**Hand-over after the visit: pour-over kettle**

The customer sells coffee gear to home brewers and small cafés in the UK. They want a gooseneck electric kettle that lifts off a temperature-control base, 100,000 a year.

**Use**
- It holds 1.0 L, marked, and brings it from 20 °C to the boil within 7 minutes.
- Any temperature from 60 °C to boiling can be set in steps of 1 °C, and read in °C or °F.
- The user must be able to hold a steady stream of about 5 g a second into a paper cone.
- The lid stays on by itself while the last water is poured, tilted to 90°, and comes off with one hand.
- The kettle can be set down at any angle.
- A full litre at a rolling boil must not push water out of the spout.

**Limits**
- It plugs into a BS 1363 socket, 220 to 240 V. Cafés run several on one circuit, so it may draw no more than 1.2 kW.
- The full kettle weighs no more than 1.9 kg in the hand.
- It is no more than 285 mm from spout tip to handle. The base is no more than 180 mm wide and 210 mm deep, cord aside.
- Fingers need at least 20 mm between handle and vessel.
- The handle carries one and a half times the full kettle without lasting bend.
- Water in the vessel touches no paint and no rigid plastic.

**Safety**
It must pass BS EN 60335-1 and 60335-2-15. People will switch it on empty and spill water over the base.

**The maker**
An appliance firm with moulding, machining, press, tube, welding, casting, finishing and electronics shops. Its usual suppliers cover rubber, glass, ceramics, springs, sintered parts, fasteners, heaters, controls and cord sets.

# The design

**What the litre and the socket settle**

Heating 1.0 L by 80 °C takes 4.19 × 80 = 335 kJ. At 800 W that is already 7.0 minutes before any loss, so 800 W is out. I take 1000 W at 230 V, an element of 53 ohm. At 240 V it draws 1.09 kW, inside the 1.2 kW limit. At 220 V it gives 915 W, and with some 20 kJ for the steel the litre takes about 6.5 minutes.

The empty kettle adds up to about 0.7 kg, so the full one weighs 1.7 kg. A double wall would keep the outside cooler, but a second shell of the same sheet adds about 0.25 kg and takes it past 1.9 kg. I stay with a single wall. It gets as hot as the water, so only handle and knob are for touching.

**A vessel drawn from its wide end**

The body is 304 sheet, 0.6 mm thick, 131 mm across at the foot and 102 mm at the neck. The wide foot gives room for the heater. Drawing floor and wall in one piece would mean necking the mouth in from 131 to 102 mm afterwards. Instead I draw the body upside down, with its open end at the foot, and weld in a separate floor. Both edges end level, so they stand on one jig face and are welded together.

The floor's wet face is 20 mm above the kettle's underside, and the litre stands at 107 mm, where a line is embossed. From there to the lid is 25 mm, another 0.2 L. Boiling water swells by about 4%, which lifts the level 5 mm to 112 mm.

**Spout, steam and lid**

The spout is stock 10 × 0.5 mm tube. At 5 g/s the water moves at only 80 mm/s in its 9 mm bore. An 11 mm bore would pass half as much again at the same tilt and be harder to hold steady. The tube leaves low in the wall and takes two bends of 38 mm radius. Its lip is at 140 mm, 28 mm above the hot litre, so no valve is needed. Pouring starts at about atan(28/128) = 12°.

Those 28 mm also limit the steam pressure. At 1000 W the kettle makes 0.44 g/s, or 0.74 L/s. Through four 5 mm vents that is 9.4 m/s, which takes 7 to 8 mm of water, and the baffle below adds about 1 mm. At 253 V the total is about 13 mm. Two vents would need about 30 mm at 230 V, and the spout would run.

The lid is two 0.4 mm steel pressings crimped together. The lower one is a baffle with four 8 mm holes on the handle's side, which stays dry in a normal pour. A silicone band in its groove carries two fins: the upper seals in the throat, and the lower catches under the throat's lip. I estimate a hold of 7 N wet against 3 N of water at 90°.

**Heat in, and the way it is measured**

A horseshoe element alone would put 1000 W through about 22 cm², or 45 W/cm². I braze it to an aluminium disc, 104 mm across and 2 mm thick, which is brazed to the floor. That brings it to about 12 W/cm².

A bimetal thermostat cannot be set in 1 °C steps, so I use a thermistor. Clamped under the floor it would read the heated metal. I put the probe through the floor into the water, in the gap of the horseshoe, sealed by an O-ring.

The sensor needs two contacts besides live, neutral and earth. I buy a five-pole coupler with a pin and four concentric rings, which connects at any angle. Its upper half holds two dry-boil switches, in live and neutral. A one-shot 192 °C fuse, sprung against the disc, is the last safeguard. The vessel is earthed through its own welded stud.

**One arm for the handle**

A handle fixed at top and bottom is stiffer, but needs a second bracket on a thin wall. One arm leaves the grip open below. The load is 1.7 kg × 9.81 × 1.5 = 25 N, and with the kettle held level its centre lies near the vessel's axis, 53 mm in from the wall, so the joint takes 1.3 N m. A stainless steel bracket with a 19.5 mm flange spreads this into the wall. I estimate 116 MPa there, against a yield of 205.

Handle and knob are phenolic, which stands the heat. One M4 screw from behind holds the handle, and a polished tube collar hides the bracket. The narrowest finger room is about 27 mm.

**A base that has to survive spills**

Controls beside the kettle would make the base 182 mm wide, over the limit. In front they give 163 mm by 184 mm, grommet included. A dial on an endless encoder sets the temperature, two touch keys work through the shell, and a three-digit display sits under a smoked window. The grip's lower end passes 1.5 mm over the dial as the kettle swivels.

Round the coupler's post I put a rim 3 mm high, with an O-ring below the deck. Water that enters the coupler's grooves leaves through a spigot into a well with a 9 mm drain. A kerb surrounds the power board. The kettle stands on six 1 mm toes, so its own drains stay open.

**Making and assembling it**

At 100,000 a year, press tools and moulds pay. Body, floor and lid are drawn, which asks for rounded corners and for holes pierced afterwards. The disc is blanked in one stroke. The spout is bent, with straights for the clamp, and painted with its bore plugged. The base's shell and plate are flame-retardant ABS with walls of about 2 mm and draft. The kettle's cover is glass-filled nylon, as it lies close to the heater. Seal and plugs are compression moulded. I buy the coupler, element, sensor, fuse, encoder, display and cord set.

The window is bonded into the base's shell from above. Then the shell is turned over to take coupler, control board, cord, power board, bottom plate and feet, and the dial is pushed on last, from above. For the kettle, studs, disc and element go on the floor, then floor, spout, bracket and the lid's pin are welded to the body. After a leak test and paint come sensor, fuse, coupler and cover, then the handle. The lid is crimped with the notches of its two pressings in line, and knob and seal follow.

**Check against the brief**

- 1.0 L: met, with 1.2 L under the lid.
- Boil within 7 minutes: 6.5 worked out at 220 V, before losses to the air; to be tested. BS EN 60335-1 lets an element run 10% weak, which makes it 7.2, so I must agree a closer tolerance with the supplier.
- 1.2 kW: met, 1.09 kW at 240 V, or 1.14 with an element 5% strong, the most that standard allows.
- BS 1363 socket: met, the bought cord set has that plug.
- 60 °C to boiling in 1 °C steps, °C or °F: to be tested; the firmware is not written.
- 5 g/s stream: to be tested.
- Lid at 90°: missed. The catch fin sits about 2.4 mm below the lip, so the lid can lift that far before it bears. By then the sealing fin has left the throat, and the lid may drip. That can scald. The lip cannot simply come down to the catch fin, which bends up by 1 mm or more as it passes the mouth and needs that room to spring out below. Before release I must work out, and try on samples, the smallest gap that still lets it catch, and a longer straight throat with the sealing fin lower in it, so that it seals until the catch fin bears. The model does not have this yet.
- One-handed removal of the lid: to be tested.
- Any angle: not shown yet. Only 1.5 mm is drawn between grip and dial, and I must still add up the tolerances of handle, bracket and dial. If they use it up, the dial must be lower.
- No water from the spout at the boil: 13 mm needed of 28; to be tested.
- 1.9 kg: 1.7 estimated; to be weighed.
- Length: met, 255 mm of 285. Base: met, 163 × 184 mm of 180 × 210.
- Finger room: met, 27 mm for the 20 needed.
- Handle at 25 N: to be tested.
- No rigid plastic in the water: met. No paint: missed as drawn, since the model paints the lid's top pressing on both faces. The paint mask must also cover the lid's seat and the throat, which water reaches in filling and in a steep pour, and the underside of the lid's top pressing, from which condensed steam runs back.
- Standards, dry boil and spills: to be tested.

The baffle's holes must lie toward the handle. The wrong way round, a plain round lid could let boiling water out through the vents in a steep pour. So a 2.5 mm steel pin stands on the lid's seat at the handle, and the lid's edge has a notch for it. Turned any other way, the lid rides on the pin, nearly 3 mm high on that side, and cannot catch there. The far side still can, so a user who ignores the tilt could pour and be scalded. The instructions must warn of it, and samples must show that the tilt is plain to see. That alone does not remove the hazard: before release I must find pins and notches that keep a wrongly turned lid from catching anywhere.

Some weak spots stay open. The lid's edge stands 1.4 mm above the rim. In a dry boil I estimate 168 to 184 °C at the thermal fuse, close under its 192. Such a fuse may open from 182, so the dry-boil switches must open sooner or the fuse be rated higher, and samples must show that it does not blow early. The dial's press fit, the buzzer's sound holes and the heat at the knob's brass insert also need samples.

design.py (build123d, millimetres) builds the pieces and their assembly, and ends with product, the parts list, where each made piece names the folder of its shop programs. Its other words: bodies: what moves as one, the first standing still; joins: how the copies of a body hold; joints: a tree, each at 0 in the pose drawn; after: joints that move first; holds_by: the pair that keeps a setting, or hand, or load; loose: taken away before the rest moves; stops: copies that meet at the end of a range; cables: drawn only; order: each copy with the way it comes from, and how far; show: about six seconds of the product at work; carries: the load of its use; yearly: how many are made in a year; spec: the ratings, loads, sizes and flows of such a product; turn: leaves its place by turning. Part 1 of 2:

FILE: design.py
"""Gooseneck kettle, 1.0 L and 1000 W, on a temperature-control base."""
import functools
import math

from build123d import *


# ---- Vessel. Heights count from the kettle's underside, and the handle points along +x.
# A line of sheet is its middle, as (radius, height, bend radius).
SWIVEL = 27.5
BODY_T = 0.6
FOOT_R, NECK_R, SEAM_Z = 65.25, 50.75, 7
RIM_Z, RIM_BEND, SEAT_SLOPE = 143.1, 1.5, 30  # the rim turns in to a conical seat for the lid
THROAT_R, THROAT_Z, MOUTH_R = 46.2, 137.9, 45.2  # a short throat with a lip, under which the lid's seal catches
SEAT_FALL = math.tan(math.radians(SEAT_SLOPE))
BODY_LINE = [(FOOT_R, SEAM_Z, 0), (FOOT_R, 47, 340), (NECK_R, 110.5, 210), (NECK_R, RIM_Z, RIM_BEND),
             (THROAT_R, RIM_Z - (NECK_R - THROAT_R) * SEAT_FALL, 1.2), (THROAT_R, THROAT_Z, 0.9), (MOUTH_R, THROAT_Z, 0)]
MAX_Z, MARK_R, MARK_DEPTH = 107, 1, 0.5  # the line embossed at 1.0 L, 25 under the lid
FLOOR_T, FLOOR_Z, FLOOR_R, FLOOR_STEP, FLOOR_PLAY = 0.6, 19.4, 55, 6.2, 0.05  # the floor's underside, and its step down to the flange
SPOUT_D, SPOUT_WALL, SPOUT_BEND = 10, 0.5, 38
SPOUT_ROOT = (-67, 44.3)  # where the first bend begins
SPOUT_RISES = (20, 82, 22)  # slope of root, neck and tip
SPOUT_RUNS = (7, 37.6, 2.5)  # their straight lengths
SPOUT_CUT = 25.5  # slope of the mouth

# ---- Handle and knob. A row is (x, z, lean from upright, width, depth).
HANDLE_Z = 105
COLLAR_D, COLLAR_WALL, COLLAR_X = 22, 0.5, 64.5
COPE_R, COPE_GAP = 42, 0.3  # the collar's saddle stands clear of the wall, so that the handle seats on its bracket
# The free end is cut a little squarer, to pass 1.5 over the dial as the kettle swivels
GRIP = [(115.2, 17.5, -6, 22, 22), (112.5, 27.5, -13, 21.5, 21.5), (109.7, 37.5, -15, 21, 21), (107, 47.5, -15.5, 21, 21), (104.2, 57.5, -15.5, 21, 21),
        (101.4, 67.5, -15.5, 21, 21), (98.7, 77.5, -15.5, 21, 21.5), (96, 87.5, -13.5, 21, 22.5), (93.7, 97.5, -8, 21, 24),
        (93.5, 107.5, 4, 21.5, 24.5), (95.6, 117.5, 14, 21.5, 23), (98.8, 127.1, 17.5, 21, 21)]
ARM = [(COLLAR_X, HANDLE_Z, 90, 23, 23), (72, 105.3, 90, 21.8, 21.8), (80, 105.5, 90, 21.3, 21), (92, 105.5, 90, 21.5, 19)]
HOLLOWS = [(3, 60), (5, 85), (7, 50)]  # shallow hollows on both flanks: row of GRIP, degrees from the back
HOLLOW_R, HOLLOW_DEPTH, CROWN_R = 45, 0.5, 100
SPIGOT_D, SPIGOT_L = 20.6, 6
CORE_D, CORE_L, CORE_LEAN = 12, 86, -13.5  # the grip's core
SEAT_AT, PLUG_AT, WELL_D, PLUG_L = 28.5, 42.5, 10, 5  # along the screw, from the bracket
BRACKET, BRACKET_W, BRACKET_H, BRACKET_L = (61.4, 106), 10, 12, 6  # the lug's face and sizes
PAD_D, PAD_OFF, PAD_L = 19.5, 0.9, 5  # its flange spreads the load into the wall
KNOB_Z = 138
FORK = [(0.8, 0, 0, 17.4, 18.4), (0.8, 5.5, 0, 17.2, 18), (1.1, 11, 4, 16.2, 17), (2.8, 16.5, 19, 15.4, 15.5),
        (6.4, 22, 33, 14.2, 14), (10.4, 27, 37, 13, 12.8), (14.4, 32, 34, 12.4, 12.4)]
INSERT_D, INSERT_L = 7, 14

# ---- Lid
LID_T, LID_R, LID_Z, LID_CURL = 0.4, 48.1, 143.5, 0.8
LID_SEAT = RIM_Z - (NECK_R - LID_R + LID_CURL) * SEAT_FALL + (LID_CURL + (BODY_T + LID_T) / 2) * math.hypot(1, SEAT_FALL) - LID_CURL  # the curl lies on the seat
LID_LINE = [(0, KNOB_Z - LID_T / 2, 0), (23, KNOB_Z - LID_T / 2, 90), (44, LID_Z, 4), (LID_R, LID_Z, LID_CURL), (LID_R, LID_SEAT, LID_CURL), (46.5, LID_SEAT, 0)]
# One group of vents, as (radius, angle). A full boil at 253 V needs 13 mm of water to pass them, and the spout's lip stands 28 above the hot litre.
VENT_D, VENTS = 5, [(39, 66), (39, 82), (39, 98), (31, 82)]
STEAM_D, STEAM_HOLES = 8, [(32, a) for a in (-27, -9, 9, 27)]  # the cup is a baffle, open only on the handle's side, which stays dry in a pour
CUP_R, CUP_Z, GROOVE_R, GROOVE_BEND, SEAL_Z, SEAL_H = 42.5, 132.8, 39.5, 0.6, 134.2, 3.6  # a deep, square groove keeps the seal from rolling
CUP_FLOOR = [(0, KNOB_Z - 1.5 * LID_T, 0), (8, KNOB_Z - 1.5 * LID_T, 3), (17, CUP_Z, 4)]
CUP_GROOVE = [(CUP_R, CUP_Z, 0.55), (CUP_R, SEAL_Z - LID_T / 2, 0.55), (GROOVE_R, SEAL_Z - LID_T / 2, GROOVE_BEND),
              (GROOVE_R, SEAL_Z + SEAL_H + LID_T / 2, GROOVE_BEND), (CUP_R, SEAL_Z + SEAL_H + LID_T / 2, GROOVE_BEND)]
CUP_FLANGE = [(CUP_R, LID_Z - LID_T - 0.9, 0.8), (45.3, LID_Z - LID_T, 1), (LID_R - LID_T, LID_Z - LID_T, LID_CURL - LID_T), (LID_R - LID_T, LID_SEAT + 0.65, 0)]
CATCH_R, CATCH_T, CATCH_RISE = MOUTH_R + 0.3, 1.1, 0.2  # the seal's two fins, drawn free; their rise is a lead-in
LIP_R, LIP_T, LIP_RISE, FIN_LAND = THROAT_R - 0.1, 0.7, 1.2, 0.4
LID_PIN_R, LID_PIN_D, LID_PIN_TOP, LID_NOTCH = 48, 2.5, 144.5, 3.4  # a pin on the seat, at the handle, and its notch in the lid's edge: the lid seats one way only
M3_HOLE, M4_HOLE, M3_AF = 3.4, 4.5, 5.5

# ---- Under the floor. A place is (radius, angle).
SPREADER_D, SPREADER_T = 104, 2
HEATER_Z = FLOOR_Z - SPREADER_T
ELEMENT_R, ELEMENT_W, ELEMENT_H, ELEMENT_GAP, ELEMENT_PIN = 44, 10, 8, 35, 8
POSTS = [(28, a) for a in (60, 180, 300)]
FUSE_STUD, EARTH_STUD, SENSOR = (25, 120), (28, 245), (35, 0)
STUD_HOLE, SENSOR_HOLE, SENSOR_ROOM, SENSOR_AF = 5, 6.2, 17, 13
EAR_T, POST_L, TAG_T, WASHER_T, LOCK_T, M4_LOCK_T, M6_LOCK_T = 1, 10, 0.8, 0.5, 0.4, 0.5, 0.7
POST_Z = HEATER_Z - EAR_T - WASHER_T - POST_L
FUSE_D, FUSE_L, FUSE_OFF = 5, 22, 9  # in its sleeve; from the stud
CLIP_T, CLIP_W, CLIP_BEND, CLIP_TAIL, CLIP_LIP, CLIP_GRIP = 0.3, 8, 1.8, 4, 3.8, 0.3
CLIP_RISE, CLIP_SPAN = FUSE_D - CLIP_GRIP, FUSE_D - 0.1 + CLIP_T
COUPLER_R, PLUG_R, PLUG_H = 20, 15, 10  # the pair's housings, and the post that enters the kettle
POLES = [1, 4.6, 8.2, 11, 13.2]  # pin and rings: live, neutral, earth, and two for the sensor, which the earth ring screens from the mains
RING_T, RING_Z, TAB_R, TAB_W, TAB_T = 0.6, 5, 27, 4.8, 0.5  # 4.8 push-on tabs, 7 clear of the housings
UPPER_TABS, UPPER_TAB_Z = [150, 273, 205, 22, -22], 12.75
LOWER_TABS, LOWER_TAB_Z = [90, 118, 146, 228, 258], -11.25
COVER_T, COVER_R, COVER_FOOT_R, COVER_Z, COVER_LIP = 2, 65.5, 63.5, SEAM_Z - 0.4, 4
TOE_D, TOE_H, TOE_R, TOE_N = 6, 1, 56, 6  # the kettle stands on these, so that its drains stay open
DRAIN_D, DRAIN_R = 4, 54

# ---- Base. Heights count from the table, x and y from the kettle's axis.
BASE_W, BASE_FRONT, BASE_CORNER = 163, -112, 12
BASE_BACK = 70
DECK, HEM, WALL, DRAFT = 26, 4.5, 2.2, 1
CEILING = DECK - WALL
WINDOW, WINDOW_D, WINDOW_T = (-50, -85), 38, 1.5
RELIEF_W, RELIEF_DEPTH = 1.5, 0.6  # a groove round the window's seat takes the stub of its gate, at any angle, and spare glue
KEYS, KEY_D, KEY_DEPTH = [(-10.5, -91), (18.5, -91)], 13.5, 0.3
DIAL, DIAL_D, DIAL_H, DIAL_GAP, DIAL_BEVEL = (58, -90), 25, 14.5, 1, 2.4
DISPLAY, DISPLAY_SIZE, DIGIT_PITCH, DIGIT_W, DIGIT_H = (-51, -81.5), (22.5, 14, 7.1), 7.5, 4.4, 8.4
DISPLAY_PINS = [((k - 2.5) * 2.54, -5.08) for k in range(6)] + [((2.5 - k) * 2.54, 5.08) for k in range(6)]
ENCODER_H, ENCODER_PINS, ENCODER_LUG = 6.5, [(-2.5, -7.5), (0, -7.5), (2.5, -7.5)], 5.6
SHAFT_D, SHAFT_L, SHAFT_FLAT, SHAFT_FLAT_L = 6, 15, 4.5, 7  # 11 mm encoder's flatted shaft
SPRING_D, SPRING_WIRE, SPRING_FREE = 10, 0.4, 10
BUSH_HOLE, RIB_CRUSH = 8, 0.15
BUZZER, SOUND_D = (24, -73), 3
BOARD_T, CONTROL_Z, POWER_Z = 1.6, 16.5, 7.8  # the boards' top faces
CONTROL_BOARD = (-66, -103, 66, -63)
CONTROL_SCREWS = [(-62, -67), (-25, -98), (4, -67.5), (38, -98), (60, -67.5)]  # the first stands clear of the groove round the window's seat
POWER_BOARD = (24, -52, 64, 52)
POWER_SCREWS = [(59.5, -47.5), (28.5, -47.5), (59.5, 47.5), (28.5, 47.5)]
MAINS_IN, MAINS_OUT = [(48, 46), (38, 39)], [(49.4, 14), (30.5, 30)]  # 4.8 push-on tabs: live, neutral
BOARD_TAB_PINS, BOARD_TAB_DRILL, BOARD_TAB_H = (-2.5, 2.5), 1.4, 10
POWER_LINK, CONTROL_LINK = [(42 + 2 * k, -45) for k in range(3)], [(34 + 2 * k, -69.5) for k in range(3)]  # JST PH sockets: 5 V, ground, relay
SENSOR_LINK, SOCKET_H = [(-10 + 2 * k, -69.5) for k in range(2)], 4.8
BOSS_D, PILOT_D, PILOT_TOP = 6.2, 2.4, CEILING + 0.4  # for tapping screws of 3
COUPLER_SCREWS = [(25.5, a) for a in (60, 180, 300)]
RIB_T, RIB_H, RIB_X, RIB_Y = 1.3, 6, 22.5, -58
# Against spills: a rim and an O-ring round the coupler's post, a drained well under its spigot, and a kerb round the power board.
DECK_RIM_R, DECK_RIM_H = PLUG_R + 2.2, 3
GASKET_R, GASKET_CORD, GASKET_GROOVE = 17, 2, 1.55
SPIGOT_Z, SUMP_Z, SUMP_DRAIN, KERB_Z, KERB_GAP = 9, 11, 9, 9, 2.5
TRAY_DRAINS, TRAY_DRAIN_D = [(-50, -25), (-50, 25)], 6
CORD_D, CORD_Z, CORD_BITE, GRIP_Y, GRIP_SPAN, GRIP_T = 6.8, 15, 0.7, 54, 16, 3
SADDLE_PITCH, TOOTH = 4.4, (9, 1.6, 1)  # the bar's tooth kinks the cord between two ribs and leaves it 4.5, a quarter less than the thinnest H05VV-F
GROMMET_D, GROMMET_BORE, GROMMET_T = 12, 8, 2
GRIP_Z = CORD_Z - CORD_D / 2 + CORD_BITE
PLATE_T, PLATE_PLAY, TRAY_Z, TRAY_INSET, SCREW_INSET, SCREW_Z, FOOT_INSET = 2, 0.3, 1.3, 13, 10, 7.5, 24
FOOT_D, FOOT_T = 12, 2
MAINS_PLUG, CORD_BEND = (-80, 160), 30  # the cord's two bends, over four times its size in radius

UP = (Align.CENTER, Align.CENTER, Align.MIN)
DOWN = (Align.CENTER, Align.CENTER, Align.MAX)


def polar(r, angle, z=0):
    return Vector(r, 0, z).rotate(Axis.Z, angle)


def corners(inset):
    return [(s * (BASE_W / 2 - inset), y) for y in (BASE_FRONT + inset, BASE_BACK - inset) for s in (-1, 1)]


def rounded(line):
    with BuildLine(Plane.XZ) as path:
        FilletPolyline([p[:2] for p in line], radius=[p[2] for p in line[1:-1]])
    return path.wire()


def drawn(line, t):
    """A round shell of sheet."""
    path = rounded(line)
    with BuildPart() as shell:
        section = Edge.make_line(*(path @ 0 + (path % 0).cross(Vector(0, s * t / 2, 0)) for s in (-1, 1)))
        revolve(Shell.sweep(section, path).faces(), Axis.Z)
    return shell.part.clean()


def turned(outline):
    """A solid of revolution from (radius, height) corners."""
    with BuildPart() as solid:
        with BuildSketch(Plane.XZ):
            Polygon(*outline, align=None)
        revolve(axis=Axis.Z)
    return solid.part


def tapered(d, z0, z1, draft=0.5):
    """A boss or core pin: d across at z0, and narrower by its draft at z1."""
    return turned([(0, z0), (d / 2, z0), (d / 2 - abs(z1 - z0) * math.tan(math.radians(draft)), z1), (0, z1)])


def across(x, z, lean):
    return Plane(Location((x, 0, z), (0, lean, 0)))


def branch(rows, ends=()):
    """A limb through rows. ends: (0 or -1, edge radius) for each end that is crowned, which gives it draft."""
    with BuildPart() as solid:
        for x, z, lean, width, depth in rows:
            with BuildSketch(across(x, z, lean)):
                Ellipse(width / 2, depth / 2)
        loft()
        for end, edge in ends:
            x, z, lean, width, _ = rows[end]
            crown = Cylinder(width, 3, mode=Mode.PRIVATE) - Pos(0, 0, -CROWN_R - 0.05) * Sphere(CROWN_R, rotation=(0, 90, 0), mode=Mode.PRIVATE)
            add(across(x, z, lean if end else lean + 180) * crown, mode=Mode.SUBTRACT)
            fillet(solid.faces().filter_by(GeomType.SPHERE).sort_by_distance((x, 0, z))[0].edges(), edge)
    return solid.part


@functools.cache
def wall_r(z):
    """Radius of the middle of the body's wall."""
    return rounded(BODY_LINE).closest_points(Edge.make_line((0, 0, z), (BASE_W, 0, z)))[0].X


def wall_inside():
    """All that lies within the body's outside, about the handle's height."""
    heights = [HANDLE_Z + k * COLLAR_D / 8 for k in range(-6, 7)]
    with BuildPart() as solid:
        with BuildSketch(Plane.XZ):
            with BuildLine():
                side = Spline(*[(wall_r(z) + BODY_T / 2, z) for z in heights])
                Polyline(side @ 1, (0, heights[-1]), (0, heights[0]), side @ 0)
            make_face()
        revolve(axis=Axis.Z)
    return Rot(0, 0, 180) * solid.part


def wall_plane(span):
    """Touches the body's outside at span above and below the handle's axis; z runs up the wall."""
    low, high = (wall_r(HANDLE_Z + s * span) + BODY_T / 2 for s in (-1, 1))
    return across((low + high) / 2, HANDLE_Z, math.degrees(math.atan2(high - low, 2 * span)))


def spout_path(root=0, tip=0):
    """The spout's centre line, with extra length at its ends."""
    way = [Vector(-1, 0).rotate(Axis.Z, -a) for a in SPOUT_RISES]
    with BuildLine() as path:
        start = Vector(SPOUT_ROOT)
        Line(start - way[0] * (SPOUT_RUNS[0] + root), start)
        low = JernArc(start, way[0], SPOUT_BEND, SPOUT_RISES[0] - SPOUT_RISES[1])
        neck = Line(low @ 1, low @ 1 + way[1] * SPOUT_RUNS[1])
        high = JernArc(neck @ 1, way[1], SPOUT_BEND, SPOUT_RISES[1] - SPOUT_RISES[2])
        Line(high @ 1, high @ 1 + way[2] * (SPOUT_RUNS[2] + tip))
    return Plane.XZ * path.wire()


def spout_root():
    path = spout_path()
    return Plane(path @ 0, z_dir=path % 0)


def spout_mouth():
    mouth = spout_path() @ 1
    return across(mouth.X, mouth.Z, -SPOUT_CUT)


def floor_line():
    """Its flange fits the body's straight foot and ends level with it: both edges stand on the jig and are welded together."""
    top, flange = FLOOR_Z + FLOOR_T / 2, FOOT_R - (BODY_T + FLOOR_T) / 2 - FLOOR_PLAY
    return [(0, top, 0), (FLOOR_R, top, 3), (FLOOR_R + 4, top - FLOOR_STEP, 2.5), (flange, top - FLOOR_STEP, 1.8), (flange, SEAM_Z, 0)]


# ---- Vessel

def marked(shell):
    """A straight punch dents the far wall inward at the full level."""
    punch = Location((0, wall_r(MAX_Z) + BODY_T / 2 + MARK_R - MARK_DEPTH, MAX_Z), (0, 90, 0))
    ridge = punch * Cylinder(MARK_R + BODY_T, NECK_R, mode=Mode.PRIVATE) & Pos(0, 0, MAX_Z) * Cylinder(wall_r(MAX_Z), 4 * MARK_R, mode=Mode.PRIVATE)
    return shell + ridge - punch * Cylinder(MARK_R, NECK_R, mode=Mode.PRIVATE)


def make_body():
    with BuildPart() as body:
        add(marked(drawn(BODY_LINE, BODY_T)))
        with BuildSketch(spout_root()):
            Circle(SPOUT_D / 2 + 0.05)
        extrude(amount=SPOUT_D, both=True, mode=Mode.SUBTRACT)
    return body.part


def make_floor():
    with BuildPart() as floor:
        add(drawn(floor_line(), FLOOR_T))
        with Locations(polar(*SENSOR, FLOOR_Z)):
            Hole(SENSOR_HOLE / 2)
    return floor.part


def make_spout():
    with BuildPart() as spout:
        with BuildSketch(spout_root()):
            Circle(SPOUT_D / 2)
            Circle(SPOUT_D / 2 - SPOUT_WALL, mode=Mode.SUBTRACT)
        sweep(path=spout_path(tip=SPOUT_D))
        split(bisect_by=spout_mouth(), keep=Keep.BOTTOM)
    return spout.part


def make_lid_pin():
    """It stands on the lid's seat, with its foot cut to the slope."""
    seat = lambda r: (r, RIM_Z - (NECK_R - r) * SEAT_FALL + BODY_T / 2 * math.hypot(1, SEAT_FALL))
    low, high = seat(THROAT_R - 2 * LID_PIN_D), seat(NECK_R)
    with BuildPart() as pin:
        with Locations((LID_PIN_R, 0, LID_PIN_TOP)):
            Cylinder(LID_PIN_D / 2, 2 * LID_PIN_D, align=DOWN)
        fillet(pin.edges().group_by(Axis.Z)[-1], 0.6)
        add(turned([low, (high[0], low[1]), high]), mode=Mode.SUBTRACT)
    return pin.part


def make_spreader():
    with BuildPart() as spreader:
        Cylinder(SPREADER_D / 2, SPREADER_T, align=UP)
        with Locations(*[polar(*p) for p in POSTS + [FUSE_STUD, EARTH_STUD]]):
            Hole(STUD_HOLE / 2)
        with Locations(polar(*SENSOR)):
            Hole(SENSOR_ROOM / 2)
    return spreader.part


def make_fuse_clip():
    """Its foot lies on z = 0, and its saddle springs the fuse against the spreader."""
    foot, top, bend = CLIP_T / 2, CLIP_RISE + CLIP_T / 2, CLIP_BEND + CLIP_T / 2
    near, far = FUSE_OFF - CLIP_SPAN / 2, FUSE_OFF + CLIP_SPAN / 2
    path = rounded([(-CLIP_TAIL, foot, 0), (near, foot, bend), (near, top, bend), (far, top, bend), (far, top - CLIP_LIP, 0)])
    with BuildPart() as clip:
        with BuildSketch(Plane.YZ.offset(-CLIP_TAIL)):
            Rectangle(CLIP_W, CLIP_T, align=(Align.CENTER, Align.MIN))
        sweep(path=path)
        Hole(M3_HOLE / 2)
    return clip.part


def make_bottom_cover():
    lip, inside = floor_line()[-1][0] - FLOOR_T / 2 - 0.3, TOE_H + COVER_T
    with BuildPart() as cover:
        add(turned([(0, TOE_H), (COVER_FOOT_R, TOE_H), (COVER_R - 0.05, COVER_Z - 1.5), (COVER_R, COVER_Z), (lip, COVER_Z), (lip - 0.1, COVER_Z + COVER_LIP),
                    (lip - 1.3, COVER_Z + COVER_LIP), (lip - 1.4, COVER_Z - 1), (COVER_FOOT_R - 1.8, inside), (0, inside)]))
        for z, radius in ((inside, 1), (TOE_H, 3)):
            fillet(cover.edges().filter_by(GeomType.CIRCLE).filter_by_position(Axis.Z, z - 0.1, z + 0.1), radius)
        with PolarLocations(TOE_R, TOE_N, 30):
            add(tapered(TOE_D, TOE_H, 0, 30))
        with Locations(*[polar(*p) for p in POSTS]):  # sunk seats for the screws
            add(tapered(10.6, inside, POST_Z, 1))
            add(tapered(7, TOE_H, POST_Z - COVER_T, 1), mode=Mode.SUBTRACT)
            Hole(M3_HOLE / 2)
        Hole(COUPLER_R + 0.3)
        with PolarLocations(DRAIN_R, 3, 60):
            Hole(DRAIN_D / 2)
    return cover.part


# ---- Handle

def screw_axis(along=0):
    """The handle's screw lies square to the grip's core, so that both are drawn by slides."""
    return across(*BRACKET, 90 + CORE_LEAN).offset(along)


def make_handle_bracket(bore=4):
    """A lug with its face on z = 0, tapped M4; its round flange is shaped to the wall and welded all round."""
    with BuildPart() as bracket:
        with BuildSketch():
            RectangleRounded(BRACKET_H, BRACKET_W, 2)
        extrude(amount=-BRACKET_L, taper=-DRAFT)
        with Locations((-PAD_OFF, 0)):
            add(tapered(PAD_D, -BRACKET_L, -BRACKET_L - PAD_L, DRAFT))
        add(screw_axis().location.inverse() * wall_inside(), mode=Mode.SUBTRACT)
        Hole(bore / 2)
    return bracket.part

def make_collar():
    with BuildPart() as collar:
        with BuildSketch(Plane.YZ.offset(COLLAR_X)):
            with Locations((0, HANDLE_Z)):
                Circle(COLLAR_D / 2)
                Circle(COLLAR_D / 2 - COLLAR_WALL, mode=Mode.SUBTRACT)
        extrude(amount=-COLLAR_D)
        with Locations(wall_plane(COLLAR_D / 2) * Pos(COPE_GAP - COPE_R, 0, 0)):
            Cylinder(COPE_R, 2 * COLLAR_D, mode=Mode.SUBTRACT)
    return collar.part


def grip_end():
    return across(*GRIP[0][:2], CORE_LEAN).offset(1)


def handle_cores(out=10):
    """The rooms that slides form: the grip's core, the screw's well and hole, and the slot that keys it on the bracket."""
    pin = lambda r, deep: turned([(0, -out), (r, -out), (r, 0), (r - 0.05, PLUG_L), (r - 0.55, PLUG_L), (r - 0.5 - deep / 100, deep), (0, deep)])  # a step stops the plug
    well = pin(WELL_D / 2, PLUG_AT - SEAT_AT) + tapered(M4_HOLE + 0.3, PLUG_AT - SEAT_AT, PLUG_AT)
    with BuildPart() as slot:
        with BuildSketch(screw_axis()):
            Rectangle(COLLAR_D + 3, BRACKET_W + 0.3)
        extrude(amount=-SPIGOT_L - out, taper=-DRAFT)
    return grip_end() * pin(CORE_D / 2, CORE_L), screw_axis(PLUG_AT).reverse() * well, slot.part

def make_handle():
    with BuildPart() as handle:
        add(branch(GRIP, ends=[(0, 2), (-1, 2)]))
        add(branch(ARM))
        fillet(handle.edges().sort_by_distance((ARM[2][0] + 4, 0, HANDLE_Z + COLLAR_D / 2))[0], 4)
        for row, angle in HOLLOWS:
            x, z, lean, width, depth = GRIP[row]
            with Locations(*[across(x, z, lean) * Pos(polar((width + depth) / 4 + HOLLOW_R - HOLLOW_DEPTH, s * angle)) for s in (-1, 1)]):
                Sphere(HOLLOW_R, mode=Mode.SUBTRACT)
        with Locations(across(COLLAR_X, HANDLE_Z, -90)):
            add(turned([(0, 0), (SPIGOT_D / 2, 0), (SPIGOT_D / 2 - 0.1, SPIGOT_L - 0.5), (0, SPIGOT_L)]))
        add(handle_cores(), mode=Mode.SUBTRACT)
    return handle.part


def plug(d):
    """A hollow stopper for a hole of d, with a ring that is 0.6 tight."""
    r = d / 2
    return turned([(0, 0), (r - 0.05, 0), (r, 2.2), (r + 0.3, 3), (r + 0.3, PLUG_L - 1.4), (r - 0.2, PLUG_L), (r - 1.8, PLUG_L), (r - 2, 2), (0, 2)])


def make_screw_plug():
    return plug(WELL_D)


def make_end_plug():
    return plug(CORE_D)


# ---- Lid

def make_lid_top(line=LID_LINE):
    with BuildPart() as lid:
        add(drawn(line, LID_T))
        with Locations((0, 0, KNOB_Z)):
            Hole(M4_HOLE / 2)
            with Locations(*[polar(*p) for p in VENTS]):
                Hole(VENT_D / 2)
        with Locations((LID_PIN_R - LID_NOTCH / 2, 0, LID_Z)):
            Box(2 * LID_NOTCH, LID_NOTCH, 2 * LID_NOTCH, align=(Align.MIN, Align.CENTER, Align.CENTER), mode=Mode.SUBTRACT)
    return lid.part


def make_lid_cup(line=CUP_FLOOR + CUP_GROOVE + CUP_FLANGE):
    with BuildPart() as cup:
        add(drawn(line, LID_T))
        with Locations((0, 0, KNOB_Z)):
            Hole(M4_HOLE / 2)
            with Locations(*[polar(*p) for p in STEAM_HOLES]):
                Hole(STEAM_D / 2)
        with Locations((LID_PIN_R - LID_NOTCH / 2, 0, LID_Z)):
            Box(2 * LID_NOTCH, LID_NOTCH, 2 * LID_NOTCH, align=(Align.MIN, Align.CENTER, Align.CENTER), mode=Mode.SUBTRACT)
    return cup.part


def make_lid_seal():
    """A square band with two fins. The upper seals in the throat; the lower springs out under its lip and holds the lid with 7 N wet, 10 to 13 N dry."""
    catch, lip, land = CATCH_T / 2 + CATCH_RISE, SEAL_H - LIP_T / 2 + LIP_RISE, FIN_LAND / 2
    with BuildPart() as seal:
        add(turned([(GROOVE_R, 0.4), (GROOVE_R + 0.4, 0), (CUP_R, 0), (CATCH_R, catch - land), (CATCH_R, catch + land), (CUP_R, CATCH_T), (CUP_R, SEAL_H - LIP_T),
                    (LIP_R, lip - land), (LIP_R, lip + land), (CUP_R, SEAL_H), (GROOVE_R + 0.4, SEAL_H), (GROOVE_R, SEAL_H - 0.4)]))
    return seal.part


def make_lid_knob():
    with BuildPart() as knob:
        add(branch(FORK, ends=[(-1, 1.5)]))
        split(bisect_by=Plane.YZ)
        mirror(about=Plane.YZ)
        fillet([e for e in knob.edges() if e.bounding_box().size.X < 0.01 < e.bounding_box().size.Z], 3)
        add(make_insert(bore=False), mode=Mode.SUBTRACT)
    return knob.part


# ---- Base

def slab(inset, z0, z1, draft=DRAFT):
    """The base's outline, set in by inset at z0 and narrowing toward z1."""
    with BuildPart() as solid:
        with BuildSketch(Plane.XY.offset(z0)):
            with Locations((0, (BASE_FRONT + BASE_BACK) / 2)):
                RectangleRounded(BASE_W - 2 * inset, BASE_BACK - BASE_FRONT - 2 * inset, max(BASE_CORNER - inset, 6))
        extrude(amount=z1 - z0, taper=draft)
    return solid.part


def cord_notch(play=0):
    """Opening in the back wall for the grommet, open downward."""
    with BuildPart() as notch:
        with BuildSketch(Plane.XZ.offset(-BASE_BACK - 1)):
            r = GROMMET_D / 2 - play
            Polygon((-r - 0.3, HEM), (r + 0.3, HEM), (r, CORD_Z), (-r, CORD_Z), align=None)
            with Locations((0, CORD_Z)):
                Circle(r)
        extrude(amount=WALL + 3)
    return notch.part


def bosses():
    """(x, y, height of its end) of each screw boss under the deck."""
    return ([(*p, CONTROL_Z) for p in CONTROL_SCREWS] + [(*p, POWER_Z) for p in POWER_SCREWS] + [tuple(polar(*p, CONTROL_Z)) for p in COUPLER_SCREWS]
            + [(s * GRIP_SPAN / 2, GRIP_Y, GRIP_Z) for s in (-1, 1)] + [(*p, SCREW_Z + PLATE_T) for p in corners(SCREW_INSET)])


def make_top_shell():
    seat = DECK - WINDOW_T
    with BuildPart() as shell:
        add(slab(0, HEM, DECK))
        fillet(shell.edges().group_by(Axis.Z)[-1], 1)
        add(slab(WALL, HEM, CEILING), mode=Mode.SUBTRACT)
        fillet(shell.edges().filter_by_position(Axis.Z, CEILING - 0.1, CEILING + 0.1), 0.6)
        with BuildSketch(Plane.XY.offset(CEILING)):  # ribs under the kettle, and the cord's saddle
            with Locations((0, RIB_Y)):
                Rectangle(BASE_W - 2 * WALL, RIB_T)
            with Locations((-RIB_X, RIB_Y), (RIB_X, RIB_Y)):
                Rectangle(RIB_T, BASE_BACK - RIB_Y - WALL, align=(Align.CENTER, Align.MIN))
            with Locations((0, GRIP_Y - SADDLE_PITCH / 2), (0, GRIP_Y + SADDLE_PITCH / 2)):
                Rectangle(GRIP_SPAN, RIB_T)
        extrude(amount=-RIB_H, taper=0.6)
        with Locations(WINDOW):  # the window's seat
            add(tapered(WINDOW_D + 3, CEILING, CEILING - 1.2, 10))
            add(tapered(WINDOW_D + 0.3, DECK, seat - RELIEF_DEPTH, 1), mode=Mode.SUBTRACT)
            add(tapered(WINDOW_D + 0.3 - 2 * RELIEF_W, seat - RELIEF_DEPTH, seat, 3))
        for x, y, z in bosses():
            with Locations((x, y)):
                add(tapered(BOSS_D, CEILING, z, 0.6))
                add(tapered(PILOT_D + 0.05, z, PILOT_TOP), mode=Mode.SUBTRACT)
        with Locations((*DISPLAY, DECK)):
            Box(DISPLAY_SIZE[0] + 0.8, DISPLAY_SIZE[1] + 0.8, 2 * WALL, align=DOWN, mode=Mode.SUBTRACT)
        with Locations(*KEYS):  # a seat for the spring below, and a dimple above
            add(tapered(SPRING_D + 2.8, CEILING, CEILING - 2.5, 1))
            add(tapered(SPRING_D + 0.5, CEILING - 2.5, CEILING, 1), mode=Mode.SUBTRACT)
            add(tapered(KEY_D, DECK, DECK - KEY_DEPTH, 45), mode=Mode.SUBTRACT)
        with Locations((*DIAL, DECK)):  # a rim under the dial keeps spills from the encoder
            add(tapered(BUSH_HOLE + 3, 0, 2, 2))
            Hole(BUSH_HOLE / 2, WALL)
        add(tapered(2 * DECK_RIM_R, DECK, DECK + DECK_RIM_H, 8))
        add(tapered(2 * PLUG_R + 0.5, CEILING, DECK + DECK_RIM_H), mode=Mode.SUBTRACT)
        add(cord_notch(), mode=Mode.SUBTRACT)
    return shell.part


def make_bottom_plate():
    tray = TRAY_Z + PLATE_T
    x0, y0, x1, y1 = POWER_BOARD
    with BuildPart() as plate:
        add(slab(WALL + PLATE_PLAY, HEM, HEM + PLATE_T))
        add(slab(TRAY_INSET, HEM, TRAY_Z, 20))  # tray that makes room for the power board
        add(slab(TRAY_INSET + 1.4, HEM + PLATE_T, tray, 20), mode=Mode.SUBTRACT)
        with BuildSketch(Plane.XY.offset(HEM)):  # tongue that closes the notch under the grommet
            with Locations((0, BASE_BACK - (WALL + PLATE_PLAY) / 2 - 0.25)):
                Rectangle(GROMMET_D, WALL + PLATE_PLAY + 0.5)
        extrude(amount=PLATE_T, taper=DRAFT)
        with BuildSketch(Plane.XY.offset(HEM + PLATE_T)):
            with Locations((0, BASE_BACK - WALL / 2 - 0.2)):
                Rectangle(GROMMET_D - 0.2, WALL - 0.2)
        extrude(amount=CORD_Z - GROMMET_D / 2 - HEM - PLATE_T, taper=DRAFT)
        with Locations(*corners(SCREW_INSET)):
            add(tapered(10.6, HEM + PLATE_T, SCREW_Z + PLATE_T, 1))
            add(tapered(6.8, TRAY_Z, SCREW_Z, 1), mode=Mode.SUBTRACT)
            Hole(M3_HOLE / 2)
        with Locations(*corners(FOOT_INSET)):  # blind seats for the feet
            add(tapered(FOOT_D + 0.5, TRAY_Z, FOOT_T, 5), mode=Mode.SUBTRACT)
        with BuildSketch(Plane.XY.offset(tray)):  # kerb round the power board
            with Locations(((x0 + x1) / 2, (y0 + y1) / 2)):
                for gap, mode in ((KERB_GAP + RIB_T, Mode.ADD), (KERB_GAP, Mode.SUBTRACT)):
                    RectangleRounded(x1 - x0 + 2 * gap, y1 - y0 + 2 * gap, gap + 2, mode=mode)
        extrude(amount=KERB_Z - tray, taper=DRAFT)
        add(tapered(2 * (PLUG_R + 0.6 + RIB_T), tray, SUMP_Z, DRAFT))  # well under the coupler
        add(tapered(2 * (PLUG_R + 0.6), SUMP_Z, tray, DRAFT), mode=Mode.SUBTRACT)
        Hole(SUMP_DRAIN / 2)
        with Locations(*TRAY_DRAINS):
            Hole(TRAY_DRAIN_D / 2)
        with Locations(BUZZER):  # sound holes
            Hole(SOUND_D / 2)
            with PolarLocations(5, 6):
                Hole(SOUND_D / 2)
    return plate.part


def make_window():
    with BuildPart() as window:
        add(tapered(WINDOW_D, 0, WINDOW_T, 1))
    return window.part


def make_dial():
    r, socket = DIAL_D / 2, CONTROL_Z + ENCODER_H + SHAFT_L - DECK - DIAL_GAP
    mouth, flat = socket - SHAFT_FLAT_L + 0.5, SHAFT_FLAT - SHAFT_D / 2
    with BuildPart() as dial:
        add(turned([(0, DIAL_H), (r - 0.4 - DIAL_BEVEL, DIAL_H), (r - 0.4, DIAL_H - DIAL_BEVEL), (r, 0), (r - 2, 0), (r - 2.4, DIAL_H - 3.4),
                    (r - 3.8, DIAL_H - 2), (4.45, DIAL_H - 2), (4.3, mouth), (0, mouth)]))
        fillet(dial.edges().filter_by(GeomType.CIRCLE).filter_by_position(Axis.Z, DIAL_H - 3.5, DIAL_H), 0.5)
        with BuildSketch(Plane.XY.offset(mouth)):  # D socket with three crush ribs
            Circle(SHAFT_D / 2 + 0.05)
            with Locations((0, flat + 0.05)):
                Rectangle(SHAFT_D, SHAFT_D, align=(Align.CENTER, Align.MIN), mode=Mode.SUBTRACT)
            with Locations(*[polar(d + 0.6 - RIB_CRUSH, a) for d, a in ((flat, 90), (SHAFT_D / 2, 210), (SHAFT_D / 2, 330))]):
                Circle(0.6, mode=Mode.SUBTRACT)
        extrude(amount=socket - mouth, mode=Mode.SUBTRACT)
    return dial.part


def make_cord_grip():
    with BuildPart() as grip:
        with BuildSketch():
            SlotCenterToCenter(GRIP_SPAN, 8)
        extrude(amount=-GRIP_T, taper=DRAFT)
        with BuildSketch():
            Rectangle(*TOOTH[:2])
        extrude(amount=TOOTH[2], taper=10)
        with GridLocations(GRIP_SPAN, 0, 2, 1):
            Hole(M3_HOLE / 2)
    return grip.part


def make_touch_spring():
    with BuildPart() as spring:
        Cylinder(SPRING_D / 2, CEILING - CONTROL_Z, align=UP)
        Hole(SPRING_D / 2 - SPRING_WIRE)
    return spring.part


def board(outline, screws):
    x0, y0, x1, y1 = outline
    with BuildPart() as blank:
        with Locations((x0, y0)):
            Box(x1 - x0, y1 - y0, BOARD_T, align=Align.MIN)
        with Locations(*screws):
            Hole(1.6)
    return blank.part


def make_power_board():
    with BuildPart() as power:
        add(board(POWER_BOARD, POWER_SCREWS))
        with Locations(*[(x + pin, y) for x, y in MAINS_IN + MAINS_OUT for pin in BOARD_TAB_PINS]):
            Hole(BOARD_TAB_DRILL / 2)
    return power.part


def make_control_board():
    with BuildPart() as control:
        add(board(CONTROL_BOARD, CONTROL_SCREWS))
        with Locations(DISPLAY):
            with Locations(*DISPLAY_PINS):
                Hole(0.4)
        with Locations(DIAL):
            with Locations(*ENCODER_PINS):
                Hole(0.5)
        with BuildSketch():
            with Locations(*[(DIAL[0] + s * ENCODER_LUG, DIAL[1]) for s in (-1, 1)]):
                SlotOverall(2.6, 1.6, rotation=90)
        extrude(amount=BOARD_T, mode=Mode.SUBTRACT)
    return control.part


# ---- Bought parts, to their outside sizes

def make_element():
    with BuildPart() as element:
        with BuildSketch(Plane.XZ.rotated((0, 0, ELEMENT_GAP))):
            with Locations((ELEMENT_R, -ELEMENT_H / 2)):
                Trapezoid(ELEMENT_W, ELEMENT_H, 78, rotation=180)
        revolve(axis=Axis.Z, revolution_arc=360 - 2 * ELEMENT_GAP)
        for s in (-1, 1):  # ceramic beads and terminal pins
            with Locations(Rot(0, 0, s * ELEMENT_GAP) * Location((ELEMENT_R, 0, -ELEMENT_H / 2 - 0.5), (s * 90, 0, 0))):
                Cylinder(2.8, 3, align=UP)
                Cylinder(1, ELEMENT_PIN, align=UP)
    return element.part


def tab(r, z):
    """A push-on tab at height z, with its strap from the pole at r."""
    with BuildPart() as strap:
        with Locations((r - RING_T, 0, z)):
            Box(TAB_R - r, 1, TAB_T, align=(Align.MIN, Align.CENTER, Align.CENTER))
        with Locations((TAB_R, 0, z)):
            Box(TAB_R - COUPLER_R + 2, TAB_W, TAB_T, align=(Align.MAX, Align.CENTER, Align.CENTER))
    return strap.part


def make_upper_contacts():
    """Pin and four rings, each with a strap to its tab."""
    with BuildPart() as contacts:
        for k, (r, angle) in enumerate(zip(POLES, UPPER_TABS)):
            inner = r - RING_T if k else 0
            with Locations(Rot(0, 0, angle)):
                add(turned([(inner, RING_Z), (r, RING_Z), (r, PLUG_H + 1.5), (inner, PLUG_H + 1.5)]))
                with Locations((r - RING_T / 2, 0, PLUG_H + 1)):
                    Box(0.4, 0.5, UPPER_TAB_Z - PLUG_H - 1, align=UP)
                add(tab(r, UPPER_TAB_Z))
    return contacts.part


def make_upper_coupler():
    """Its mouth clears the rim on the deck."""
    mouth, bore = DECK_RIM_R + 0.6, PLUG_R + 0.25
    with BuildPart() as coupler:
        add(turned([(mouth + 0.5, TOE_H), (COUPLER_R, TOE_H), (COUPLER_R, HEATER_Z), (0, HEATER_Z), (0, PLUG_H + 0.5), (bore, PLUG_H + 0.5),
                    (bore, DECK_RIM_H + 2), (mouth - 0.4, DECK_RIM_H + 0.5)]))
        for r, angle in POSTS:
            with BuildSketch(Plane.XY.offset(HEATER_Z)):
                SlotCenterPoint(tuple(polar(r - 5, angle))[:2], tuple(polar(r, angle))[:2], 9)
                with Locations(polar(r, angle)):
                    Circle(M3_HOLE / 2, mode=Mode.SUBTRACT)
            extrude(amount=-EAR_T)
        add(make_upper_contacts(), mode=Mode.SUBTRACT)
    return coupler.part


def make_lower_contacts():
    """Five leaves that reach up into the grooves, each with its tab; z = 0 is the deck."""
    with BuildPart() as contacts:
        for r, angle in zip(POLES, LOWER_TABS):
            with Locations(Rot(0, 0, angle)):
                with Locations((r - RING_T / 2, 0, RING_Z)):
                    Box(0.4, 0.5, RING_Z - LOWER_TAB_Z, align=DOWN)
                add(tab(r, LOWER_TAB_Z))
    return contacts.part


def make_lower_coupler():
    """Its grooves drain through the spigot underneath; those passages are left out"""
    ear, foot, spigot = CONTROL_Z - DECK, LOWER_TAB_Z - 1.75, SPIGOT_Z - DECK
    with BuildPart() as coupler:
        add(turned([(0, spigot), (PLUG_R, spigot), (PLUG_R, foot), (COUPLER_R, foot), (COUPLER_R, -WALL), (PLUG_R, -WALL),
                    (PLUG_R, PLUG_H - 1), (PLUG_R - 0.8, PLUG_H), (0, PLUG_H)]))
        with Locations((0, 0, -WALL - GASKET_GROOVE)):
            add(washer(2 * GASKET_R - GASKET_CORD, 2 * GASKET_R + 1.6 * GASKET_CORD, GASKET_GROOVE), mode=Mode.SUBTRACT)
        for k, r in enumerate(POLES):
            inner = r - RING_T - 0.4 if k else 0
            add(turned([(inner, RING_Z - 1), (r + 0.4, RING_Z - 1), (r + 0.4, PLUG_H), (inner, PLUG_H)]), mode=Mode.SUBTRACT)
        for r, angle in COUPLER_SCREWS:
            with BuildSketch(Plane.XY.offset(ear)):
                SlotCenterPoint(tuple(polar(r - 4, angle))[:2], tuple(polar(r, angle))[:2], 8)
                with Locations(polar(r, angle)):
                    Circle(M3_HOLE / 2, mode=Mode.SUBTRACT)
            extrude(amount=-BOARD_T)
        add(make_lower_contacts(), mode=Mode.SUBTRACT)
    return coupler.part


def make_sensor():
    """Its hexagon, which a socket holds through the mouth, lies on z = 0 and has a groove for a 7 x 1.5 O-ring; M6 shank."""
    with BuildPart() as sensor:
        add(turned([(0, -8), (3, -8), (3, 3), (2, 3.5), (2, 10), (1, 11), (0, 11)]))
        add(hexagon(SENSOR_AF, 3, 4))
        add(washer(6.8, 10.8, 1.15), mode=Mode.SUBTRACT)
    return sensor.part

def make_thermal_fuse():
    with BuildPart() as fuse:
        Cylinder(FUSE_D / 2, FUSE_L - 6, rotation=(90, 0, 0))
        Cylinder(1, FUSE_L, rotation=(90, 0, 0))
    return fuse.part


def make_earth_tag():
    with BuildPart() as tag:
        with BuildSketch():
            Circle(3)
            Rectangle(3, 6, align=(Align.CENTER, Align.MIN))
        extrude(amount=TAG_T)
        with Locations((0, 8, 1.7)):
            Cylinder(1.7, 6, rotation=(90, 0, 0))
        Hole(1.6)
    return tag.part


def make_insert(bore=True):
    """Its groove holds it in the knob, and a knurl against turning; drawn smooth"""
    with BuildPart() as insert:
        r = INSERT_D / 2
        add(turned([(0, 0), (r, 0), (r, 5), (r - 0.7, 5), (r - 0.7, 8), (r, 8), (r, INSERT_L), (0, INSERT_L)]))
        if bore:
            Cylinder(2, INSERT_L - 3, align=UP, mode=Mode.SUBTRACT)
    return insert.part


def make_stud():
    return turned([(0, 0), (2.25, 0), (2.25, 1), (1.35, 1), (1.35, 2), (1.5, 2), (1.5, 8), (0, 8)])


def make_post():
    with BuildPart() as post:
        Cylinder(0.59 * M3_AF, POST_L, align=UP)
        chamfer(post.edges().filter_by(GeomType.CIRCLE), 0.08 * M3_AF)
        add(Rot(0, 0, 30) * hexagon(M3_AF, POST_L, 3), mode=Mode.INTERSECT)
    return post.part


def hexagon(af, h, bore):
    with BuildPart() as nut:
        with BuildSketch():
            RegularPolygon(af / 2, 6, major_radius=False)
            Circle(bore / 2, mode=Mode.SUBTRACT)
        extrude(amount=h)
    return nut.part


def washer(bore, d, t):
    return turned([(bore / 2, 0), (d / 2, 0), (d / 2, t), (bore / 2, t)])


def pan_screw(d, length, head, h, point):
    with BuildPart() as screw:
        add(turned([(0, -length), (d * (0.1 if point > 1 else 0.38), -length), (d / 2, point - length), (d / 2, 0), (head / 2, 0), (head / 2, 0.45 * h), (0.3 * head, h), (0, h)]))
        with Locations(Pos(0, 0, h), Location((0, 0, h), (0, 0, 90))):
            Box(0.5 * head, 0.2 * d, 0.6 * h, align=DOWN, mode=Mode.SUBTRACT)
    return screw.part


def make_display():
    with BuildPart() as display:
        Box(*DISPLAY_SIZE, align=UP)
        with Locations(*DISPLAY_PINS):
            Cylinder(0.25, 3, align=DOWN)
    return display.part

def make_digits():
    with BuildPart() as digits:
        with BuildSketch(Plane.XY.offset(DISPLAY_SIZE[2])):
            with GridLocations(DIGIT_PITCH, 0, 3, 1):
                with GridLocations(0, DIGIT_H / 2, 1, 3):
                    SlotOverall(DIGIT_W - 0.6, 0.8)
                with GridLocations(DIGIT_W, DIGIT_H / 2, 2, 2):
                    SlotOverall(DIGIT_H / 2 - 0.6, 0.8, rotation=90)
        extrude(amount=0.2)
    return digits.part


def make_encoder():
    with BuildPart() as encoder:
        Box(12, 12, ENCODER_H, align=DOWN)
        with Locations(*[(s * ENCODER_LUG, 0, -ENCODER_H) for s in (-1, 1)]):
            Box(0.6, 2.1, 3, align=DOWN)
        with Locations(*[(x, y, 1.7 - ENCODER_H) for x, y in ENCODER_PINS]):
            Box(0.8, 0.4, 5.2, align=DOWN)
            Box(0.8, 2, 0.4, align=(Align.CENTER, Align.MIN, Align.MAX))
        Cylinder(3.5, 5, align=UP)
        with Locations((0, 0, -3)):
            Cylinder(2.55, 8, align=UP, mode=Mode.SUBTRACT)
    return encoder.part


def make_encoder_shaft():
    with BuildPart() as shaft:
        add(turned([(0, -2.9), (2.5, -2.9), (2.5, 5.1), (SHAFT_D / 2, 5.1), (SHAFT_D / 2, SHAFT_L - 0.5), (2.5, SHAFT_L), (0, SHAFT_L)]))
        with Locations((0, SHAFT_FLAT - SHAFT_D / 2, SHAFT_L - SHAFT_FLAT_L)):
            Box(SHAFT_D, SHAFT_D, SHAFT_FLAT_L, align=(Align.CENTER, Align.MIN, Align.MIN), mode=Mode.SUBTRACT)
    return shaft.part


def make_foot():
    return tapered(FOOT_D, 0, -FOOT_T, 25)


def make_grommet():
    """The panel's outer face lies on z = 0."""
    with BuildPart() as grommet:
        with Locations((0, 0, GROMMET_T / 2), (0, 0, -1.5 * GROMMET_T)):
            Cylinder(GROMMET_D / 2 + 2, GROMMET_T)
        fillet(grommet.edges(), 0.8)
        Cylinder(GROMMET_D / 2, GROMMET_T, align=DOWN)
        Hole(GROMMET_BORE / 2)
        fillet(grommet.edges().filter_by(GeomType.CIRCLE).filter_by(lambda e: abs(e.radius - GROMMET_BORE / 2) < 0.01), 0.4)
    return grommet.part


def make_mains_plug():
    """BS 1363 type G, lying on its back."""
    with BuildPart() as plug:
        with BuildSketch():
            Polygon((-24, -20), (24, -20), (24, 2), (10, 26), (-10, 26), (-24, 2), align=None)
            fillet(vertices(), 7)
        extrude(amount=21)
    return plug.part


def make_plug_pins():
    with BuildPart() as pins:
        with Locations((-11.1, -7, 21), (11.1, -7, 21)):
            Box(6.35, 4, 17.7, align=UP)
        with Locations((0, 15.2, 21)):
            Box(4, 8, 22.7, align=UP)
    return pins.part


# ---- Places

KETTLE = Location((0, 0, DECK), (0, 0, SWIVEL))
FLIP = Rot(180, 0, 0)
SCREW_SEATS = [(x, y, z - {GRIP_Z: GRIP_T, SCREW_Z + PLATE_T: PLATE_T}.get(z, BOARD_T)) for x, y, z in bosses()]
LOCK_SEATS = [(FUSE_STUD, HEATER_Z - WASHER_T - CLIP_T), (EARTH_STUD, HEATER_Z - WASHER_T - TAG_T)]


def under(place, z):
    """Hanging from height z in the kettle, with x pointing outward."""
    return KETTLE * Rot(0, 0, place[1]) * Pos(place[0], 0, z) * FLIP


def spot(*point):
    """A point of the kettle, as it stands on the base."""
    return list((KETTLE * Pos(*point)).position)


def way(*direction):
    return list(Vector(*direction).rotate(Axis.Z, SWIVEL))


if __name__ == "__main__":
    stud, post, nut, foot, spring = make_stud(), make_post(), hexagon(M3_AF, 2.4, 3), make_foot(), make_touch_spring()
    tapping, long_tapping, cover_screw = pan_screw(3, 8, 5.7, 2.5, 2.4), pan_screw(3, 10, 5.7, 2.5, 2.4), pan_screw(3, 6, 5.6, 2.4, 0.4)
    plain, lock, m4_lock = washer(3.2, 7, WASHER_T), washer(3.2, 6, LOCK_T), washer(4.3, 8, M4_LOCK_T)
    assembly = Compound(children=[
        Location() * make_top_shell(),  # Top shell-1
        Location() * make_bottom_plate(),  # Bottom plate-1
        *[Pos(*p, FOOT_T) * foot for p in corners(FOOT_INSET)],  # Foot
        Pos(*WINDOW, DECK - WINDOW_T) * make_window(),  # Window-1
        Pos(0, 0, CONTROL_Z - BOARD_T) * make_control_board(),  # Control board-1
        Pos(0, 0, POWER_Z - BOARD_T) * make_power_board(),  # Power board-1
        Pos(*DISPLAY, CONTROL_Z) * make_display(),  # Display-1
        Pos(*DISPLAY, CONTROL_Z) * make_digits(),  # LED digits-1
        *[Pos(*p, CONTROL_Z) * spring for p in KEYS],  # Touch spring
        Pos(*DIAL, CONTROL_Z + ENCODER_H) * make_encoder(),  # Encoder-1
        Pos(*DIAL, CONTROL_Z + ENCODER_H) * make_encoder_shaft(),  # Encoder shaft-1
        Pos(*DIAL, DECK + DIAL_GAP) * make_dial(),  # Dial-1
        Pos(0, 0, DECK) * make_lower_coupler(),  # Lower coupler-1
        Pos(0, 0, DECK) * make_lower_contacts(),  # Lower contacts-1
        Pos(0, 0, CEILING - GASKET_GROOVE / 2) * Torus(GASKET_R, GASKET_CORD / 2),  # Coupler seal-1
        Pos(0, GRIP_Y, GRIP_Z) * make_cord_grip(),  # Cord grip-1
        Location((0, BASE_BACK - 0.3, CORD_Z), (-90, 0, 0)) * make_grommet(),  # Grommet-1
        *[Pos(*p) * FLIP * tapping for p in SCREW_SEATS[:12]],  # Base screw
        *[Pos(*p) * FLIP * long_tapping for p in SCREW_SEATS[12:]],  # Long screw
        Pos(*MAINS_PLUG) * make_mains_plug(),  # Mains plug-1
        Pos(*MAINS_PLUG) * make_plug_pins(),  # Plug pins-1
        KETTLE * make_body(),  # Body-1
        KETTLE * make_floor(),  # Floor-1
        KETTLE * make_spout(),  # Spout-1
        KETTLE * make_lid_pin(),  # Lid pin-1
        KETTLE * Pos(0, 0, HEATER_Z) * make_spreader(),  # Spreader-1
        KETTLE * Pos(0, 0, HEATER_Z) * make_element(),  # Element-1
        *[under(p, FLOOR_Z) * stud for p in POSTS + [FUSE_STUD, EARTH_STUD]],  # Stud
        KETTLE * Pos(polar(*SENSOR, FLOOR_Z + FLOOR_T)) * make_sensor(),  # Sensor-1
        KETTLE * Pos(polar(*SENSOR, FLOOR_Z + FLOOR_T + 0.575)) * Torus(4.25, 0.75),  # Sensor seal-1
        under(SENSOR, FLOOR_Z) * washer(6.4, 11, M6_LOCK_T),  # Sensor washer-1
        under(SENSOR, FLOOR_Z - M6_LOCK_T) * hexagon(10, 5.2, 6),  # Sensor nut-1
        under(FUSE_STUD, HEATER_Z) * Pos(FUSE_OFF, 0, FUSE_D / 2) * make_thermal_fuse(),  # Thermal fuse-1
        under(FUSE_STUD, HEATER_Z) * make_fuse_clip(),  # Fuse clip-1
        *[under(p, HEATER_Z - t) * plain for p, t in ((FUSE_STUD, CLIP_T), (EARTH_STUD, 0), *((p, EAR_T) for p in POSTS))],  # Washer
        under(EARTH_STUD, HEATER_Z - WASHER_T) * make_earth_tag(),  # Earth tag-1
        *[under(p, z) * lock for p, z in LOCK_SEATS],  # Lock washer
        *[under(p, z - LOCK_T) * nut for p, z in LOCK_SEATS],  # Nut
        KETTLE * make_upper_coupler(),  # Upper coupler-1
        KETTLE * make_upper_contacts(),  # Upper contacts-1
        *[under(p, POST_Z + POST_L) * post for p in POSTS],  # Post
        KETTLE * make_bottom_cover(),  # Bottom cover-1
        *[under(p, POST_Z - COVER_T) * cover_screw for p in POSTS],  # Cover screw
        KETTLE * screw_axis().location * make_handle_bracket(),  # Handle bracket-1
        KETTLE * make_collar(),  # Collar-1
        KETTLE * make_handle(),  # Handle-1
        KETTLE * screw_axis(SEAT_AT + M4_LOCK_T).location * pan_screw(4, 35, 8, 3.1, 0.5),  # Handle screw-1
        KETTLE * screw_axis(PLUG_AT).location * FLIP * make_screw_plug(),  # Screw plug-1
        KETTLE * grip_end().location * make_end_plug(),  # End plug-1
        KETTLE * make_lid_top(),  # Lid top-1
        KETTLE * make_lid_cup(),  # Lid cup-1
        KETTLE * Pos(0, 0, SEAL_Z) * make_lid_seal(),  # Lid seal-1
        KETTLE * Pos(0, 0, KNOB_Z) * make_lid_knob(),  # Lid knob-1
        KETTLE * Pos(0, 0, KNOB_Z) * make_insert(),  # Knob insert-1
        under((0, 0), KNOB_Z - 2 * LID_T) * m4_lock,  # Toothed washer-1
        KETTLE * screw_axis(SEAT_AT).location * m4_lock,  # Toothed washer-2
        under((0, 0), KNOB_Z - 2 * LID_T - M4_LOCK_T) * pan_screw(4, 8, 8, 3.1, 0.5),  # Knob screw-1
    ])


def copies(name, first, last=None):
    return [f"{name}-{k}" for k in range(first, (last or first) + 1)]


def put(names, origin=(0, 0, -1), travel=30):
    return {"put": names if isinstance(names, list) else [names], "from": list(origin), "travel": travel}


def made(folder, material, finish, **more):
    return {"folder": folder, "material": material, "finish": finish, **more}


def bought(name, material, finish, grams, **more):
    return {"bought": name, "material": material, "finish": finish, "grams": grams, **more}


def thread(male, d, pitch, z0, z1):
    return {"male": male, "d": d, "pitch": pitch, "from": [0, 0, z0], "to": [0, 0, z1]}


def lead(body, d, colour, *points):
    """A wire through points, running from neighbour to neighbour."""
    p = [Vector(*q) for q in points]
    if body == "kettle":
        p = [Vector(*spot(q)) for q in p]
    return {"d": d, "finish": colour + (" silicone rubber" if body == "kettle" else " plastic"), "through": [[body, list(q), list((p[min(k + 1, len(p) - 1)] - p[max(k - 1, 0)]).normalized())] for k, q in enumerate(p)]}


def mains_cord():
    """Straight through the grommet, then in two wide bends to the plug."""
    entry = Vector(MAINS_PLUG[0], MAINS_PLUG[1] - 20, 10)
    y = (BASE_BACK + 8 + entry.Y) / 2
    run = FilletPolyline(CORD_END, (0, y, CORD_Z), (entry.X, y, entry.Z), entry, radius=CORD_BEND)
    return {"d": CORD_D, "finish": "black plastic", "through": [["base", list(run @ (k / 12)), list(run % (k / 12))] for k in range(13)]}


STEEL, BLACK_PAINT, BLACK = "stainless steel 304", "#1c1c1e paint", "#1a1a1c plastic"
UPPER = "kettle control, five-pole coupler 250 V 10 A, with two bimetal dry-boil thermostat switches"
